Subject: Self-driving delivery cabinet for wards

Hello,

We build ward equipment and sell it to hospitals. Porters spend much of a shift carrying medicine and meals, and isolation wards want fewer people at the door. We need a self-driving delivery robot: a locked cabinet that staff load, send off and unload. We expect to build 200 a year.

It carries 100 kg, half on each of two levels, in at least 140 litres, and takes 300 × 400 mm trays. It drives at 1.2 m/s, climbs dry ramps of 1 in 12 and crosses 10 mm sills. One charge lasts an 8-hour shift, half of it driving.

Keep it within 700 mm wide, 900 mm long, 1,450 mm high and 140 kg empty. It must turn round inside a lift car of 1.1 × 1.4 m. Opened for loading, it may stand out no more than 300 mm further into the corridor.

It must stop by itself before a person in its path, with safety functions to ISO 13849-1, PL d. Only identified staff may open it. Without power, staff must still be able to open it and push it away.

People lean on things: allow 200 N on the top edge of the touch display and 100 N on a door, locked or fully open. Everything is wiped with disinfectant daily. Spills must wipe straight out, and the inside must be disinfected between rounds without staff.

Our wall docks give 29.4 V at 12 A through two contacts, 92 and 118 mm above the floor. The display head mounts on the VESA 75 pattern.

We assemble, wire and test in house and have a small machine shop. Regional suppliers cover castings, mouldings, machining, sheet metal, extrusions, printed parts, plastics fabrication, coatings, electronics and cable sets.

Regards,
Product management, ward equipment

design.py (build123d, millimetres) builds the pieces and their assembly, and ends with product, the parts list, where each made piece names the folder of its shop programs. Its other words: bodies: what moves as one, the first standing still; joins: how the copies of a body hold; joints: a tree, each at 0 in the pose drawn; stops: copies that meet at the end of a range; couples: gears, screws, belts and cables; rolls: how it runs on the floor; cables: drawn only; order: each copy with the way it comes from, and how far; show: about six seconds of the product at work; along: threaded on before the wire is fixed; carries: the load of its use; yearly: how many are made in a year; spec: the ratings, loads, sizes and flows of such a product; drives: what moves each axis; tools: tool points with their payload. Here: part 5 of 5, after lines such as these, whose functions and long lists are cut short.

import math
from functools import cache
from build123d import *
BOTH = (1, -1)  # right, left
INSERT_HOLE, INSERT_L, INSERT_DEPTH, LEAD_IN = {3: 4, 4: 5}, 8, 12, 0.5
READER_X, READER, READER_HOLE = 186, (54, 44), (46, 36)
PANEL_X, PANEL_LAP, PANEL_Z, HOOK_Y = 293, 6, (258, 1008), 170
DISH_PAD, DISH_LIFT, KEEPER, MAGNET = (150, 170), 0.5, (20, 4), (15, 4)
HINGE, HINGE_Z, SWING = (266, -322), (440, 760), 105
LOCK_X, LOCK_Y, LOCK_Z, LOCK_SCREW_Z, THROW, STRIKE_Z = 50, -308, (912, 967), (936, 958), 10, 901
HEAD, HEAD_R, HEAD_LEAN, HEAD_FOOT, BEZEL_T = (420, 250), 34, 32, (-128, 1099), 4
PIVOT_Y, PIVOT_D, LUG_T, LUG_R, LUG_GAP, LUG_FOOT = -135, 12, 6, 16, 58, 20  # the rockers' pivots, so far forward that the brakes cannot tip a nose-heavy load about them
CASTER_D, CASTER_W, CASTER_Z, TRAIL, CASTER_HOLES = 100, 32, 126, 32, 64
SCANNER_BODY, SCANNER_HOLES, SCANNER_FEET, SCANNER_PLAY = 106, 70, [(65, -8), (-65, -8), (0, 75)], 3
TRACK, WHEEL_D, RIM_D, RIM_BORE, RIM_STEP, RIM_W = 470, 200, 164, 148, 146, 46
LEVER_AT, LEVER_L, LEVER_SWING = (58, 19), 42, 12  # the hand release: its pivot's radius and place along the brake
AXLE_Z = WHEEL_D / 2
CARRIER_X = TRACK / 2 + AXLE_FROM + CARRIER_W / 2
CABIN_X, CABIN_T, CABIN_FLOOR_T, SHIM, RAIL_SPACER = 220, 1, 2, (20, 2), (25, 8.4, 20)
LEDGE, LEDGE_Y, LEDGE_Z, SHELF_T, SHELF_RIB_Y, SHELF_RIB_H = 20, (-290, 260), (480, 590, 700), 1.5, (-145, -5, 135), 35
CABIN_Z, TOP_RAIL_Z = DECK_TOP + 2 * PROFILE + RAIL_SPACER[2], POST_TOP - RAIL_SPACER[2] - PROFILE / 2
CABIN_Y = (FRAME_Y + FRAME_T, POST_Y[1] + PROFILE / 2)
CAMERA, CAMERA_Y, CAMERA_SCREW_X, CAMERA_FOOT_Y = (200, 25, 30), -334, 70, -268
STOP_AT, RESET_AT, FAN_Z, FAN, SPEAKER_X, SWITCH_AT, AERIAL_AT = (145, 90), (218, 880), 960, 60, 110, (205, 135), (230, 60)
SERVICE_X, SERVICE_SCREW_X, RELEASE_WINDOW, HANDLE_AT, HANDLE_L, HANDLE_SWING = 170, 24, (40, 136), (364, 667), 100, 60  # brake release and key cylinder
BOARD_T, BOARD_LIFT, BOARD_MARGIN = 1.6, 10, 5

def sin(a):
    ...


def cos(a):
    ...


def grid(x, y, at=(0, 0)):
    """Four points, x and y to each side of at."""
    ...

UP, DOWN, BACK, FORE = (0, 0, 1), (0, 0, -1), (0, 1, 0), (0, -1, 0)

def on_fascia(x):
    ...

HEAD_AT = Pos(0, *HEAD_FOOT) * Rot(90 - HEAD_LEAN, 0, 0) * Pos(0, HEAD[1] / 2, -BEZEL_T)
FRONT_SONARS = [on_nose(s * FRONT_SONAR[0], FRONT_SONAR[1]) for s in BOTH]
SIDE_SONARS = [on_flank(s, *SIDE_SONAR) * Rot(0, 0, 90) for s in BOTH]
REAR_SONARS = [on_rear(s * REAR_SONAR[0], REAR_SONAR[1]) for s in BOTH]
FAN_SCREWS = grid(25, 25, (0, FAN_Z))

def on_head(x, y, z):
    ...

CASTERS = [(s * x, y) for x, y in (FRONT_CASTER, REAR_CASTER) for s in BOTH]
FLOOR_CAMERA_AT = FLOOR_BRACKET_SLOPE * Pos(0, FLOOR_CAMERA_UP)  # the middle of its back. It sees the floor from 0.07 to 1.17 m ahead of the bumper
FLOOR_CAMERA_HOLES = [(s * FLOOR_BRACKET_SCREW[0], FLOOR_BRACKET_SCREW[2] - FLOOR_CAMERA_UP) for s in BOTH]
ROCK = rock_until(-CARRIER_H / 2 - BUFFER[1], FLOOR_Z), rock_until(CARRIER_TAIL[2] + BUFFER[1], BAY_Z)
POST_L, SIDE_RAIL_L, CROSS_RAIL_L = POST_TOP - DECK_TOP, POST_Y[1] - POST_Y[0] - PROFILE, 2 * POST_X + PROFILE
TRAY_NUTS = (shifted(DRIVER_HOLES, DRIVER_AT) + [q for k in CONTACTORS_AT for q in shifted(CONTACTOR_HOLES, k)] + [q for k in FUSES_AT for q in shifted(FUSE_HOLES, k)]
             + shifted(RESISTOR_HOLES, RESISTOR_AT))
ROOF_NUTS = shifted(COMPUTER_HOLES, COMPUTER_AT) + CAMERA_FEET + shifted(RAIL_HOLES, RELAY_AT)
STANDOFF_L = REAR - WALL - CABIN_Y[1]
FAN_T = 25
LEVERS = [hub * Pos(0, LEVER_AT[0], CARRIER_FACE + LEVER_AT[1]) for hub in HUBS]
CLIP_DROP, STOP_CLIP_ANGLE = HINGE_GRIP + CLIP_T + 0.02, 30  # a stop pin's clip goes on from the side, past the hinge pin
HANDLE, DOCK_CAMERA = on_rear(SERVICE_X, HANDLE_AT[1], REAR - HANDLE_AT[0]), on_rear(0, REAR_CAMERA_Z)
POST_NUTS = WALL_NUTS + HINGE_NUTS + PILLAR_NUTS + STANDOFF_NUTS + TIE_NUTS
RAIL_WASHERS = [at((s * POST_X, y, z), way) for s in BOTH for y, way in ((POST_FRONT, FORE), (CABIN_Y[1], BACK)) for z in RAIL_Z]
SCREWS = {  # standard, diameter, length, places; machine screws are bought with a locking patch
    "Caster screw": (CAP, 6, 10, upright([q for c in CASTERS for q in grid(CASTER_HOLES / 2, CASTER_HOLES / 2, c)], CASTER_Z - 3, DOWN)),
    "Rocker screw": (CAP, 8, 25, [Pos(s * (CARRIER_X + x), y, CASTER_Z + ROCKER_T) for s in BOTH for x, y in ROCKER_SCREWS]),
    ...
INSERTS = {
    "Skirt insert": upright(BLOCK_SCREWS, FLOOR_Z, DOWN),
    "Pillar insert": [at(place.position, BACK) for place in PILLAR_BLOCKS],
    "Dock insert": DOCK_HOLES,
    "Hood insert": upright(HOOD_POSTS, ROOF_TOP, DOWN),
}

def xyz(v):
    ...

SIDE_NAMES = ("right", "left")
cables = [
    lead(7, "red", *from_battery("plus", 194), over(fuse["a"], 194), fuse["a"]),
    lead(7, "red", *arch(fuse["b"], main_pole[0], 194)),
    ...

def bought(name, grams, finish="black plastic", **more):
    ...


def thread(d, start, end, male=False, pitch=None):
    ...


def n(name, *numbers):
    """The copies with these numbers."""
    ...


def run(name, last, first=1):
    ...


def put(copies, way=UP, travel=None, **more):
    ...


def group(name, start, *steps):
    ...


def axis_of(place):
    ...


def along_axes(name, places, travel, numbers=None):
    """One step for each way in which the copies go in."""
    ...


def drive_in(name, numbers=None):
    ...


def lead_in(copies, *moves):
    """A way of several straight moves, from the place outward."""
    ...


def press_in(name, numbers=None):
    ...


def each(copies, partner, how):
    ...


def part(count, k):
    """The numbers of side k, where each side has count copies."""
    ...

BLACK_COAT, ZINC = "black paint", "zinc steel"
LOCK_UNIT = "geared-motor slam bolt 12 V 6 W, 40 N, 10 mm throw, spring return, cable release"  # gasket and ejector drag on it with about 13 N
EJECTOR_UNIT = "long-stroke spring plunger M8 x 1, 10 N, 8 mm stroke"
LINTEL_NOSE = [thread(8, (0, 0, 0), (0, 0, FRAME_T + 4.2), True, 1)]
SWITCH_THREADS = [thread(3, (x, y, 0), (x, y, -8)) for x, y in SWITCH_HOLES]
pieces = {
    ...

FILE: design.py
    "Screen computer": bought("single-board computer 12 V 6 W", 70, "green plastic"),
    "Display": bought("13.3 inch touch display 12 V 6 W", 620, "#a9b4cc plastic"),
    "Laser scanner": bought("safety laser scanner 24 V 10 W, PL d, two OSSD outputs, switched fields to 3 m, class 1, Ethernet", 800, "#4a0c18 plastic",
                            threads=[thread(5, (x, y, 0), (x, y, 10)) for x, y in grid(SCANNER_HOLES / 2, SCANNER_HOLES / 2)]),
    "Tray spacer": bought("spacer 10 x 5.3 x 5", 2, ZINC, material="steel"),
    "Neck sleeve": bought("spacer 10 x 6.4 x 3", 1, ZINC, material="steel"),
    "Cabin shim": bought("slotted shim 20 x 20 x 2", 5, "stainless steel", material="steel"),
    "Keeper": bought("countersunk steel disc for magnets, 20 x 4, M4", 9, ZINC, material="steel"),
    "Rail spacer": bought("spacer 25 x 8.4 x 20", 23, "aluminium", material="aluminium"),
    "Frame washer": bought("large washer ISO 7093, 8.4 x 24 x 2", 6, ZINC, material="steel"),
    "Depth camera": bought("stereo depth camera USB 5 V 2 W", 160, threads=[thread(3, (s * CAMERA_SCREW_X, 0, 0), (s * CAMERA_SCREW_X, 0, 8)) for s in BOTH]),
    "Floor camera": bought("depth camera USB 5 V 2 W, 58 degrees high, from 0.2 m, finds drops and low things ahead", 30, threads=[thread(3, (x, y, 0), (x, y, 6)) for x, y in FLOOR_CAMERA_HOLES]),
    "Code reader": bought("bar code reader USB 5 V 1 W", 35, "#2c2c32 plastic"),
    "Dock camera": bought("depth camera USB 5 V 2 W, finds the dock, feet and drops behind", 70),
    "Card reader": bought("fingerprint and card reader USB 5 V 1 W", 35, "#b0a6ac plastic"),
    "Sonar": bought("ultrasonic range sensor 5 V 0.1 W", 16, "#d4d4d2 plastic"),
    "Bumper": bought("safety switch edge 24 x 24 x 720 with end caps", 420, "black rubber"),
    "Rear bumper": bought("safety switch edge 24 x 24 x 500", 260, "black rubber"),
    "Light strip": bought("blue LED strip 12 V 5 W, 1.2 m", 35, "blue plastic"),
    "Lock": bought(LOCK_UNIT, 130, ZINC, material="steel", threads=[thread(3, (0, CABIN_Y[0] - LOCK_Y, z - LOCK_Z[0]), (0, CABIN_Y[0] - LOCK_Y + 8, z - LOCK_Z[0])) for z in LOCK_SCREW_Z]),
    "Lock bolt": bought(LOCK_UNIT, 15, "chrome", material="steel"),
    "Ejector": bought(EJECTOR_UNIT, 20, "stainless steel", material="steel", threads=LINTEL_NOSE),
    "Ejector pin": bought(EJECTOR_UNIT, 2, "white plastic"),
    "Door switch": bought("coded magnetic safety switch, two contacts 24 V 2 A, closed within 12 mm and open from 20 mm", 30, "red plastic", threads=SWITCH_THREADS),
    "Door magnet": bought("coded magnet in its case, 36 x 22 x 13", 20, "red plastic", threads=SWITCH_THREADS),
    "UV lamp": bought("guarded UV-C lamp 12 V 8 W", 280, "aluminium"),
    "Fan": bought("fan 60 x 25, 12 V 2 W", 60, threads=[thread(4, (x, z - FAN_Z, 0), (x, z - FAN_Z, -FAN_T)) for x, z in FAN_SCREWS]),
    "Speaker": bought("speaker 56 mm, 4 ohm 3 W", 70),
    "Aerial": bought("adhesive Wi-Fi and 4G aerial", 8),
    **{name: bought("hardened stainless clevis pin 6 x 36 with groove", 9, "stainless steel", material="steel") for name in ("Hinge pin", "Door stop pin")},
    **{name: bought(f"hexagon standoff M5 x 70, female and {stud} mm male", 45, ZINC, material="steel",
                    threads=[thread(5, (0, 0, 0), (0, 0, -stud), True), thread(5, (0, 0, STANDOFF_L), (0, 0, STANDOFF_L - 12))]) for name, stud in (("Cover standoff", 8), ("Scanner spacer", 6))},
    **{name: bought("slot nut 8 with spring ball, M5", 9, ZINC, material="steel", threads=[thread(5, (0, 0, -0.5), (0, 0, -7.5))]) for name in ("Post nut", "Tower rail nut")},
    "Side rail nut": bought("slot nut 8 with spring ball, M8", 11, ZINC, material="steel", threads=[thread(8, (0, 0, -0.5), (0, 0, -7.5))]),
    "Deck grommet": bought("edge grommet 210 x 24", 15, "black rubber", material="rubber EPDM"),
    "Lamp grommet": bought("grommet 14 x 2", 1, "black rubber", material="rubber EPDM"),
    "Key cable grommet": bought("grommet 14 x 2", 1, "black rubber", material="rubber EPDM"),
    "Neck grommet": bought("grommet 30 x 11", 4, "black rubber", material="rubber EPDM"),
    "Head grommet": bought("grommet 30 x 10.5", 4, "black rubber", material="rubber EPDM"),
    "Disc magnet": {"bought": f"MAGNET {MAGNET[0]}x{MAGNET[1]}"},
    **{name: {"bought": "CLINCH M4"} for name in ("Tray nut", "Roof nut", "VESA nut", "Tie bar nut")},
    "Lamp nut": {"bought": "CLINCH M4", "material": "stainless steel 420", "finish": "stainless steel"},  # the hardened kind, for stainless sheet to 90 HRB
    "Tower nut": {"bought": "CLINCH M6"},
    **{name: {"bought": f"STANDOFF M3x{BOARD_LIFT}"} for name in ("Tray standoff", "Roof standoff")},
    "Head standoff": {"bought": "STANDOFF M3x8"},
    "Head insert": {"bought": "INSERT M3x6"},
    **{name: {"bought": f"INSERT M4x{INSERT_L}"} for name in INSERTS},
    **{name: {"bought": f"{standard} {'' if standard == 'TAPPING' else 'M'}{d}x{length}"} for name, (standard, d, length, _) in SCREWS.items()},
}

DOOR_SKINS = ["Right door skin-1", "Left door skin-1"]
bodies, stops, joins, drives, couples = {"chassis": ["Bottom plate-1"], "release handle": ["Release handle-1"]}, [], [], [], []
joints = [{"name": "brake release", "type": "hinge", "on": "chassis", "moves": "release handle", "at": xyz(HANDLE.position), "axis": [-1, 0, 0], "range": [0, HANDLE_SWING],
           "holds_by": ["Release housing-1", "Release handle-1"]}]

for k, (s, side) in enumerate(zip(BOTH, SIDE_NAMES)):
    one = lambda *names: [f"{name}-{k + 1}" for name in names]
    own = lambda name, count: n(name, *part(count, k))
    twice = lambda name: [copy for copy in own(name, 2) for _ in BOTH]
    bodies[f"{side} drive"] = (one("Carrier", "Rocker plate", "Caster race", "Axle clamp", "Axle", "Axle bung", "Stator", "Encoder head", "Brake") + own("Pivot bush", 2) + own("Buffer", 2)
                               + own("Bearing inner ring", 2) + own("Brake screw", 4) + own("Clamp screw", 4) + own("Rocker screw", 3) + own("Caster screw", 4))
    bodies[f"{side} brake lever"] = one("Brake lever")
    bodies[f"{side} wheel"] = one("Hub rim", "Rotor", "Tyre", "Outer hub cover", "Inner hub cover", "Encoder ring", "Brake disc", "Lip seal") + own("Bearing outer ring", 2) + own("Hub screw", 12)
    bodies[f"{side} door"] = [DOOR_SKINS[k]] + one("Door pan", "Strike", "Grip cup", "Door magnet", "Top door rib") + own("Magnet screw", 2) + own("Door rib", 2) + own("Hinge doubler", 2) + own("Hinge arm", 2) + own("Hinge bush", 4) + own("Arm screw", 4) + own("Pan screw", 6)
    bodies[f"{side} bolt"] = one("Lock bolt")
    joints += [
        {"name": f"{side} suspension", "type": "hinge", "on": "chassis", "moves": f"{side} drive", "at": [s * CARRIER_X, PIVOT_Y, AXLE_Z], "axis": [1, 0, 0], "range": list(ROCK), "holds_by": "load"},
        {"name": f"{side} brake lever", "type": "hinge", "on": f"{side} drive", "moves": f"{side} brake lever", "at": xyz(LEVERS[k].position), "axis": [0, -s, 0], "range": [0, LEVER_SWING]},
        {"name": f"{side} wheel", "type": "hinge", "on": f"{side} drive", "moves": f"{side} wheel", "at": [s * TRACK / 2, 0, AXLE_Z], "axis": [1, 0, 0]},
        {"name": f"{side} lock", "type": "slide", "on": "chassis", "moves": f"{side} bolt", "at": [s * LOCK_X, LOCK_Y, LOCK_Z[0]], "axis": UP, "range": [0, THROW]},
        {"name": f"{side} door", "type": "hinge", "on": "chassis", "moves": f"{side} door", "at": [s * HINGE[0], HINGE[1], HINGE_Z[0]], "axis": [0, 0, s], "range": [0, SWING],
         "after": {f"{side} lock": THROW}, "holds_by": one("Lock bolt", "Strike")},
    ]
    stops += [{"joint": f"{side} suspension", "at": ROCK[0], "between": [own("Buffer", 2)[0], "Bottom plate-1"]},
              {"joint": f"{side} suspension", "at": ROCK[1], "between": [own("Buffer", 2)[1], f"Short spacer-{k + 3}"]},
              *[{"joint": f"{side} door", "at": SWING, "between": list(pair)} for pair in zip(own("Hinge arm", 2), own("Door stop pin", 2))]]
    couples += [{"follows": f"{side} brake lever", "drive": "brake release", "ratio": LEVER_SWING / HANDLE_SWING, "cable": True}]
    drives += [{"joint": f"{side} wheel", "by": one("Stator", "Rotor"), "rated": 12, "peak": 30, "speed": 690, "brake": True},
               {"joint": f"{side} lock", "by": one("Lock", "Lock bolt"), "rated": 40, "peak": 50, "speed": 25}]
    joins += [*each(own("Pivot bush", 2), *one("Carrier"), "press"), *each(own("Buffer", 2), *one("Carrier"), "glue"),
              one("Stator", "Axle") + ["press"], one("Axle bung", "Axle") + ["press"], one("Encoder head", "Stator") + ["glue"], one("Axle clamp", "Axle") + ["clamp"],
              *each(own("Bearing outer ring", 2), one("Outer hub cover", "Inner hub cover"), "press"),
              one("Rotor", "Hub rim") + ["glue"], one("Tyre", "Hub rim") + ["glue"], one("Encoder ring", "Outer hub cover") + ["glue"], one("Lip seal", "Inner hub cover") + ["press"],
              *each(own("Door rib", 2) + one("Top door rib", "Grip cup"), DOOR_SKINS[k], "glue"), *each(one("Strike") + own("Hinge doubler", 2), *one("Door pan"), "weld"),
              *each(own("Hinge bush", 4), twice("Hinge arm"), "press"), *each(own("Hinge leaf", 4), twice("Hinge plate"), "weld"), *each(own("Hinge dowel", 4), twice("Hinge plate"), "press"),
              *each(own("Shelf ledge", 3), *one("Cabin wall"), "weld"), *each(["Cabin floor-1", "Cabin ceiling-1", "Door frame-1"], *one("Cabin wall"), "weld"),
              *each([f"{side.capitalize()} eave-1"] + own("Panel hook", 2) + own("Panel rib", 2), *one("Side panel"), "glue"),
              one("Light ring", "Wheel cover") + ["glue"], one("Light strip", "Light ring") + ["glue"],
              *each(own("Disc magnet", 4), *one("Ring disc"), "glue"), *each(own("Disc magnet", 4), own("Keeper", 4), "magnet"),
              *each(own("Pivot lug", 2) + one("Web", "Skirt bracket"), "Bottom plate-1", "weld"), *each(own("Pivot lug", 2) + one("Web"), "Cross tube-1", "weld"),
              *each(["Caster plate-1", "Battery strap-1"], *one("Web"), "weld"),
              ["Shelf-1", own("Shelf ledge", 3)[1], "rests"]]
bodies["right door"].append("Seam seal-1")
for k, (x, y) in enumerate(CASTERS, 1):
    bodies[f"caster fork {k}"], bodies[f"caster wheel {k}"] = n("Caster fork", k), n("Caster wheel", k)
    joints += [{"name": f"caster swivel {k}", "type": "hinge", "on": f"{SIDE_NAMES[k - 1]} drive" if k < 3 else "chassis", "moves": f"caster fork {k}", "at": [x, y, CASTER_Z - 12], "axis": UP},
               {"name": f"caster wheel {k}", "type": "hinge", "on": f"caster fork {k}", "moves": f"caster wheel {k}", "at": [x, y + TRAIL, CASTER_D / 2], "axis": [1, 0, 0]}]
joins += [
    ["Cabin ceiling-1", "Cabin floor-1", "weld"], ["Door frame-1", "Cabin floor-1", "weld"], ["Door frame-1", "Cabin ceiling-1", "weld"],
    *each(run("Lintel brace", 4), "Door frame-1", "weld"), *each(run("Lintel brace", 4), "Cabin ceiling-1", "weld"),
    *each(run("Shelf rib", len(SHELF_RIB_Y)), "Shelf-1", "weld"), ["Door gasket-1", "Door frame-1", "glue"], ["Seam seal-1", DOOR_SKINS[0], "glue"], *each(run("Lamp nut", 2), "Cabin floor-1", "press"),
    ["Cross tube-1", "Bottom plate-1", "weld"], *each(run("Battery pad", 2), ["Battery strap-1", "Caster plate-1"], "glue"),
    *each(run("Tie bar nut", 6), n("Tie bar", 2, 2, 3, 3, 3, 3), "press"),
    *each(run("Tray nut", len(TRAY_NUTS)) + run("Tray standoff", 4), "Electronics tray-1", "press"), *each(run("Roof nut", len(ROOF_NUTS)) + run("Roof standoff", 8), "Roof tray-1", "press"),
    *each(run("Tower nut", 4), "Neck tower-1", "press"), *each(run("VESA nut", 4) + run("Head standoff", 4), "Head plate-1", "press"),
    ["Safety relay-1", "Relay rail-1", "snap"],
    # the splitters are pushed on their sockets; their locking screws are left out
    *each(run("Encoder splitter", 2), "Motor driver-1", "press"),
    # the grommets are squeezed through their holes and hold by their lips
    ["Deck grommet-1", "Deck-1", "press"], ["Lamp grommet-1", "Cabin floor-1", "press"], *each(["Neck grommet-1", "Head grommet-1"], "Neck-1", "press"),
    *each(run("Key cable grommet", 2), "Camera bracket-1", "press"),
    # the inserts are knurled, and melted in
    *each(run("Dock insert", 6), "Dock block-1", "press"), *each(run("Skirt insert", 4), run("Cover block", 4), "press"), *each(run("Pillar insert", 4), run("Pillar block", 4), "press"),
    *each(run("Hood insert", 2), run("Hood post", 2), "press"), *each(run("Head insert", 4), run("Head boss", 4), "press"),
    # ABS on ABS is cemented, and the head's bosses are bonded to the bezel with epoxy; fascia, bumper, sensors, speakers and aerials sit on adhesive tape, and can be cut off
    *each(run("Pillar block", 4) + run("Sonar", 4), "Front surround-1", "glue"), *each(run("Cover block", 4) + ["Bumper-1"], "Front skirt-1", "glue"),
    ["Rear bumper-1", "Rear skirt-1", "glue"], *each(run("Sonar", 6, 5) + run("Speaker", 2) + ["Dock camera-1"], "Rear cover-1", "glue"),
    *each(run("Hood post", 2) + run("Aerial", 2) + ["Fascia-1"], "Hood-1", "glue"), *each(["Camera bezel-1", "Code reader-1", "Card reader-1"], "Fascia-1", "glue"),
    ["Camera window-1", "Camera bezel-1", "glue"], *each(run("Head boss", 4) + ["Display-1"], "Head bezel-1", "glue"), ["Head plate-1", "Head shell-1", "glue"],
]


def caster_steps(j):
    return [put([f"Caster race-{j}", f"Caster fork-{j}", f"Caster wheel-{j}"], DOWN, 90), *drive_in("Caster screw", part(4, j - 1))]


def drive_steps(k):
    out, back, side = (BOTH[k], 0, 0), (-BOTH[k], 0, 0), SIDE_NAMES[k]
    one = lambda *names: [f"{name}-{k + 1}" for name in names]
    bearing = lambda j: [f"Bearing inner ring-{2 * k + j}", f"Bearing outer ring-{2 * k + j}"]
    hub_screws, bushes = list(part(12, k)), n("Pivot bush", *part(2, k))
    return [
        group(f"{side} outer cover", one("Outer hub cover"), put(bearing(1), back, 20), put(one("Encoder ring"), back, 20)),
        group(f"{side} inner cover", one("Inner hub cover"), put(bearing(2), out, 20), put(one("Lip seal"), back, 10)),
        group(f"{side} rim", one("Hub rim"), put(one("Rotor"), back, 45), put(one("Tyre"), back, 50)),
        group(f"{side} hub", one("Axle"), put(one("Stator"), back, 125), put(one("Encoder head"), out, 20), put(f"@{side} outer cover", out, 20),
              put(f"@{side} rim", back, 130), put(f"@{side} inner cover", back, 95), *drive_in("Hub screw", hub_screws), put(one("Axle bung"), back, 10)),
        group(f"{side} drive", one("Carrier"), put(bushes[0], (1, 0, 0), 20), put(bushes[1], (-1, 0, 0), 20), put(f"Buffer-{2 * k + 1}", DOWN, 10), put(f"Buffer-{2 * k + 2}", UP, 30),
              put(one("Brake", "Brake disc", "Brake lever"), out, 20), *drive_in("Brake screw", part(4, k)),
              put(f"@{side} hub", out, 75), lead_in(one("Axle clamp"), (0, 0, 20), (-BOTH[k] * 40, 0, 0)), *drive_in("Clamp screw", part(4, k)),
              put(one("Rocker plate"), UP, 120), *drive_in("Rocker screw", part(3, k)), *caster_steps(k + 1)),
        put(f"@{side} drive", UP, 240), put(one("Pivot pin"), out, 130), *[lead_in(one(name), (-BOTH[k] * 20, 0, 0), (0, 0, 150)) for name in ("Pivot washer", "Pivot nut")]]


def side_frame_steps(k):
    side, mine = SIDE_NAMES[k], lambda front: [f"Post nut-{j}" for j, q in enumerate(POST_NUTS, 1) if q.position.X * BOTH[k] > 0 and (q.position.Y < 0) == front]
    return [group(f"{side} front post", f"Post-{k + 1}", put(mine(True), UP, POST_L)), group(f"{side} rear post", f"Post-{k + 3}", put(mine(False), UP, POST_L)),
            group(f"{side} top rail", f"Side rail-{2 * k + 2}", put(n("Side rail nut", k + 1, k + 3), FORE, 300)),
            group(f"{side} frame", f"Side rail-{2 * k + 1}", put(f"@{side} front post", FORE, 20), put(f"@{side} top rail", BACK, 20), put(f"@{side} rear post", BACK, 20),
                  *along_axes("Frame washer", RAIL_WASHERS, 10, part(4, k)), *drive_in("Rail screw", part(4, k))),
            put(f"@{side} frame", UP, 40)]


def door_steps(k):
    side, arms = SIDE_NAMES[k], list(part(2, k))
    return [*[group(f"hinge arm {a}", f"Hinge arm-{a}", put(f"Hinge bush-{2 * a - 1}", UP, 12), put(f"Hinge bush-{2 * a}", DOWN, 12)) for a in arms],
            group(f"{side} door skin", DOOR_SKINS[k], put(n("Door rib", *part(2, k)) + [f"Top door rib-{k + 1}", f"Grip cup-{k + 1}"], BACK, 60), *([] if k else [put("Seam seal-1", (-1, 0, 0), 10)])),
            group(f"{side} door", f"Door pan-{k + 1}", put(f"Strike-{k + 1}", BACK, 20), put(n("Hinge doubler", *arms), FORE, 20),
                  *[put(f"@hinge arm {a}", BACK, 20) for a in arms], *drive_in("Arm screw", part(4, k)), put(f"Door magnet-{k + 1}", FORE, 20), *drive_in("Magnet screw", part(2, k)),
                  put(f"@{side} door skin", FORE, 20), *drive_in("Pan screw", part(6, k))),
            put(f"@{side} door", FORE, 80), put(n("Hinge pin", *arms), UP, 40), put(n("Hinge clip", *arms), FORE, 30),
            put(n("Door stop pin", *arms), UP, 40), put(n("Door stop clip", *arms), (BOTH[k] * cos(STOP_CLIP_ANGLE), sin(STOP_CLIP_ANGLE), 0), 40)]


def side_steps(k):
    out, back, side = (BOTH[k], 0, 0), (-BOTH[k], 0, 0), SIDE_NAMES[k]
    return [group(f"{side} panel", f"Side panel-{k + 1}", put(f"{side.capitalize()} eave-1", out, 20), put(n("Panel hook", *part(2, k)) + n("Panel rib", *part(2, k)), back, 20)),
            lead_in(f"@{side} panel", (0, 0, 11), (0, PANEL_LAP + 2, 0), (BOTH[k] * 60, 0, 0)),
            group(f"{side} wheel cover", f"Wheel cover-{k + 1}", put(f"Light ring-{k + 1}", out, 20), put(f"Light strip-{k + 1}", out, 20)), put(f"@{side} wheel cover", out, 40),
            put(n("Keeper", *part(4, k)), out, 20), *drive_in("Dish screw", part(4, k)), group(f"{side} disc", f"Ring disc-{k + 1}", put(n("Disc magnet", *part(4, k)), back, 10)), put(f"@{side} disc", out, 20)]


def bonded(name, places, numbers, travel=30):
    """Pieces that go on a cover from inside."""
    return [put(f"{name}-{j}", -axis_of(place), travel) for j, place in zip(numbers, places)]


HEAD_WAY = axis_of(HEAD_AT)
order = [
    {"put": ["Bottom plate-1"]}, put("Cross tube-1"), put(run("Pivot lug", 4)), put(run("Web", 2), UP, 90), put(["Caster plate-1", "Battery strap-1"]), put(run("Skirt bracket", 2), BACK, 20),
    lead_in(run("Battery pad", 2), (0, 0, -20), (0, 450, 0)), put(["Isolator-1", "Socket block-1"], UP, 80), put(["Isolator knob-1", "Charge socket-1"], BACK, 30),
    put(run("Short spacer", 2), UP, 20), *drive_in("Spacer screw", (6, 7)), *caster_steps(3), *caster_steps(4), *drive_steps(0), *drive_steps(1),
    group("tray", "Electronics tray-1", put(run("Tray nut", len(TRAY_NUTS)), DOWN, 20), put(run("Tray standoff", 4), DOWN, 30),
          put(["Motor driver-1", "Contactor-1", "Contactor-2", "Main fuse-1", "Branch fuse-1", "Precharge resistor-1", "Power board-1"], UP, 20), *drive_in("Tray unit screw"),
          *drive_in("Power board screw"), put(run("Encoder splitter", 2), UP, 20)),
    put(run("Tray spacer", 4), UP, 120), put("@tray", UP, 120), *drive_in("Tray screw"),
    group("scanner", "Scanner bracket-1", put("Laser scanner-1", UP, 20), *drive_in("Scanner screw")), put(run("Scanner spacer", 3), UP, 200), put("@scanner"), *drive_in("Scanner bracket screw"),
    put(run("Deck spacer", 5), UP, 190), *drive_in("Spacer screw", range(1, 6)),
    group("deck", "Deck-1", put("Deck grommet-1", UP, 15), put("Slot liner-1", DOWN, 20), *drive_in("Liner screw"), put(run("Side bracket", 2), UP, 20), *drive_in("Side bracket screw"),
          put(run("Short spacer", 4, 3), DOWN, 20), *drive_in("Deck screw", (4, 5))),
    put("@deck", UP, 110), *drive_in("Deck screw", (1, 2, 3)),
    group("floor camera", "Floor camera bracket-1", put("Floor camera-1", axis_of(FLOOR_CAMERA_AT), 20), *drive_in("Floor camera screw")), put("@floor camera", UP, 20), *drive_in("Floor bracket screw"),
    *side_frame_steps(0), *side_frame_steps(1),
    *[lead_in(n("Rail spacer", 5 + k, 7 + k), (0, 0, 200), (s * 100, 0, 0)) for k, s in enumerate(BOTH)], lead_in(run("Cross rail", 2), (0, 0, 200), (600, 0, 0)),
    *[lead_in(n(name, first + k, first + k + 2), (0, 0, 200), (s * 100, 0, 0)) for name, first in (("Frame washer", 9), ("Frame bolt", 1)) for k, s in enumerate(BOTH)],
    group("middle tie bar", "Tie bar-2", put(run("Tie bar nut", 2), FORE, 40)), group("upper tie bar", "Tie bar-3", put(run("Tie bar nut", 6, 3), FORE, 40)),
    *[put(bar, BACK, 20) for bar in ("Tie bar-1", "@middle tie bar", "@upper tie bar")], *drive_in("Tie bar screw"),
    put(["Release housing-1", "Release handle-1"], BACK, 40), put("Key cylinder-1", BACK, 40), *drive_in("Service screw"),
    *[step for j in range(1, 5) for step in (group(f"hinge bracket {j}", f"Hinge plate-{j}", put(n("Hinge leaf", *part(2, j - 1)), FORE, 10), put(n("Hinge dowel", *part(2, j - 1)), BACK, 10)),
                                             put(f"@hinge bracket {j}", FORE, 30))], *drive_in("Hinge screw"),
    put(run("Pillar plate", 4), BACK, 20), *drive_in("Pillar plate screw"),
    *[group(f"{side} wall", f"Cabin wall-{k + 1}", put(n("Shelf ledge", *part(3, k)), (-BOTH[k], 0, 0), 20)) for k, side in enumerate(SIDE_NAMES)],
    group("cabin", "Cabin floor-1", put(run("Lamp nut", 2), BACK, 10), put("@right wall", (1, 0, 0), 40), put("@left wall", (-1, 0, 0), 40), put("Cabin ceiling-1", UP, 20), put("Door frame-1", FORE, 20), put(run("Lintel brace", 4), UP, 80),
          put("Lamp grommet-1", BACK, 10), put("UV lamp-1", FORE, 650), *drive_in("Lamp screw"), put("Door gasket-1", FORE, 20),
          put(["Ejector-1", "Ejector pin-1"], BACK, 15), put(["Ejector-2", "Ejector pin-2"], BACK, 15), put(run("Lintel nut", 2), FORE, 15),
          put(run("Door switch", 2), BACK, 15), *drive_in("Switch screw")),
    put("@cabin", FORE, 720), *[lead_in(n("Cabin screw", *part(4, k)), (-s * 30, 0, 0), (0, -720, 0)) for k, s in enumerate(BOTH)],
    *[lead_in(n("Cabin shim", 4 * k + first, 4 * k + first + 1), (0, way * 40, 0), (s * 100, 0, 0)) for k, s in enumerate(BOTH) for first, way in ((1, 1), (3, -1))],
    group("shelf", "Shelf-1", put(run("Shelf rib", len(SHELF_RIB_Y)), DOWN, 20)), lead_in("@shelf", (0, 0, 25), (0, -680, 0)),
    *door_steps(0), *door_steps(1),
    put(["Lock-1", "Lock bolt-1"], UP, 90), put(["Lock-2", "Lock bolt-2"], UP, 90), *drive_in("Lock screw"), put(run("Cross rail", 4, 3)), put(run("Rail spacer", 4)),
    *[step for k in (1, 2) for step in (group(f"tower rail {k}", f"Cross rail-{k + 4}", put(f"Tower rail nut-{2 * k - 1}", (1, 0, 0), 170), put(f"Tower rail nut-{2 * k}", (-1, 0, 0), 170)),
                                        put(f"@tower rail {k}"))],
    group("tower", "Neck tower-1", put(run("Tower nut", 4), DOWN, 10)), group("camera", "Camera bracket-1", put(run("Key cable grommet", 2), BACK, 10), put("Depth camera-1", UP, 20), *drive_in("Camera screw")),
    group("roof", "Roof tray-1", put(run("Roof nut", len(ROOF_NUTS)), DOWN, 10), put(run("Roof standoff", 8), DOWN, 15), put("@camera", UP, 30),
          put(["Computer-1", "Controller board-1", "Lock board-1", "Relay rail-1"], UP, 30), *drive_in("Roof unit screw"), *drive_in("Roof board screw"), put("Safety relay-1", UP, 20)),
    put("@roof"), *drive_in("Roof screw"), *drive_in("Tower rail screw"), put("@tower", UP, 30), *drive_in("Tower screw"),
    *[group(f"pillar block {j}", f"Pillar block-{j}", *press_in("Pillar insert", [j])) for j in range(1, 5)],
    group("surround", "Front surround-1", *[put(f"@pillar block {j}", BACK, 80) for j in range(1, 5)], *bonded("Sonar", FRONT_SONARS + SIDE_SONARS, range(1, 5), 10)),
    put("@surround", FORE, 200), *drive_in("Pillar screw"),
    *[group(f"cover block {j}", f"Cover block-{j}", *press_in("Skirt insert", [j])) for j in range(1, 5)],
    group("front skirt", "Front skirt-1", *[put(f"@cover block {j}", DOWN, 30) for j in range(1, 5)], put("Bumper-1", FORE, 130)), put("@front skirt", FORE, 200),
    *drive_in("Skirt screw"), *side_steps(0), *side_steps(1),
    *[group(f"hood post {j}", f"Hood post-{j}", *press_in("Hood insert", [j])) for j in (1, 2)],
    group("hood", "Hood-1", put("@hood post 1", DOWN, 200), put("@hood post 2", DOWN, 200), put(run("Aerial", 2), DOWN, 200),
          put(run("Stop button", 2), UP, 20), put(run("Stop contacts", 2), DOWN, 200)), put("@hood", UP, 210), *drive_in("Hood screw"),
    group("fascia", "Fascia-1", put("Camera bezel-1", BACK, 160), put("Camera window-1", BACK, 140), put("Code reader-1", axis_of(on_fascia(-READER_X)), 30), put("Card reader-1", axis_of(on_fascia(READER_X)), 30)),
    put("@fascia", FORE, 170), put(run("Neck sleeve", 4), UP, 10), put("Neck-1", UP, 20), *drive_in("Neck screw"), put("Neck grommet-1", UP, 15),
    group("head plate", "Head plate-1", put(run("VESA nut", 4), HEAD_WAY, 10), put(run("Head standoff", 4), -HEAD_WAY, 12), put("Screen computer-1", HEAD_WAY, 10), *drive_in("Screen computer screw")),
    *[group(f"head boss {j}", f"Head boss-{j}", put(f"Head insert-{j}", -HEAD_WAY, 8)) for j in range(1, 5)],
    group("bezel", "Head bezel-1", put("Display-1", -HEAD_WAY, 15), *[put(f"@head boss {j}", -HEAD_WAY, 15) for j in range(1, 5)]),
    group("head", "Head shell-1", put("@head plate", HEAD_WAY, 40), put("@bezel", HEAD_WAY, 40), *drive_in("Head screw")), put("@head", HEAD_WAY, 40), *drive_in("VESA screw"),
    put("Head grommet-1", -HEAD_WAY, 15),
    put("Neck shroud-1", Plane(HEAD_AT).y_dir, 280), *drive_in("Shroud screw"),
    put(run("Cover standoff", 6), BACK, 15),
    group("rear cover", "Rear cover-1", *bonded("Sonar", REAR_SONARS, (5, 6), 10), put(run("Speaker", 2) + ["Fan-1"], FORE, 20), *drive_in("Fan screw"),
          put(["Reset button-1", "Dock camera-1"], BACK, 30), put("Reset contact-1", FORE, 20)),
    put("@rear cover", BACK, 100), *drive_in("Rear cover screw"),
    group("dock", "Dock block-1", *press_in("Dock insert"), put(run("Charging strip", 2), BACK, 40), *drive_in("Strip screw")),
    group("dock plate", "Dock plate-1", put("@dock", BACK, 20), *drive_in("Dock screw"), put(run("Battery stop", 2), FORE, 20), *drive_in("Battery stop screw")),
    put("Battery-1", BACK, 520), put("@dock plate", BACK, 110), *drive_in("Dock plate screw"),
    group("rear skirt", "Rear skirt-1", put("Rear bumper-1", BACK, 20)), put("@rear skirt", BACK, 100), *drive_in("Rear skirt screw"),
]

product = {
    "name": "Hospital delivery robot",
    "yearly": 200,
    "pieces": pieces,
    "bodies": bodies,
    "joins": joins,
    "joints": joints,
    "stops": stops,
    "couples": couples,
    "drives": drives,
    "rolls": {"along": [0, -1, 0], "wheels": [["right wheel", "Tyre-1"], ["left wheel", "Tyre-2"], *[[f"caster wheel {k}", f"Caster wheel-{k}"] for k in range(1, 5)]]},
    "tools": [{"on": "Cabin floor-1", "at": [0, 0, CABIN_Z + CABIN_FLOOR_T], "payload_kg": 100}],
    "carries": [{"on": ["Cabin floor-1"], "newtons": 500}, {"on": ["Shelf-1"], "newtons": 500}],
    "cables": cables,
    "order": order,
    "show": [
        {"move": {"roll": 700}, "seconds": 2},
        {"light": True, "move": {"right lock": THROW, "left lock": THROW}, "seconds": 0.4},
        {"move": {"right door": SWING, "left door": SWING}, "seconds": 1.4},
        {"move": {"right door": 0, "left door": 0}, "seconds": 1.2},
        {"move": {"right lock": 0, "left lock": 0}, "seconds": 0.3},
        {"move": {"roll": 0}, "seconds": 1.7},
    ],
    "spec": {"grams": 130000, "volts": 25.2, "watts": 142, "run_hours": 8, "mates": [["Neck-1", "VESA 75"]],
             "loads": [{"joint": "right door", "newtons": 100}, {"on": "Head bezel-1", "newtons": 200, "way": xyz(-HEAD_WAY), "at": xyz(on_head(0, HEAD[1] / 2 - 15, BEZEL_T))}]},
}
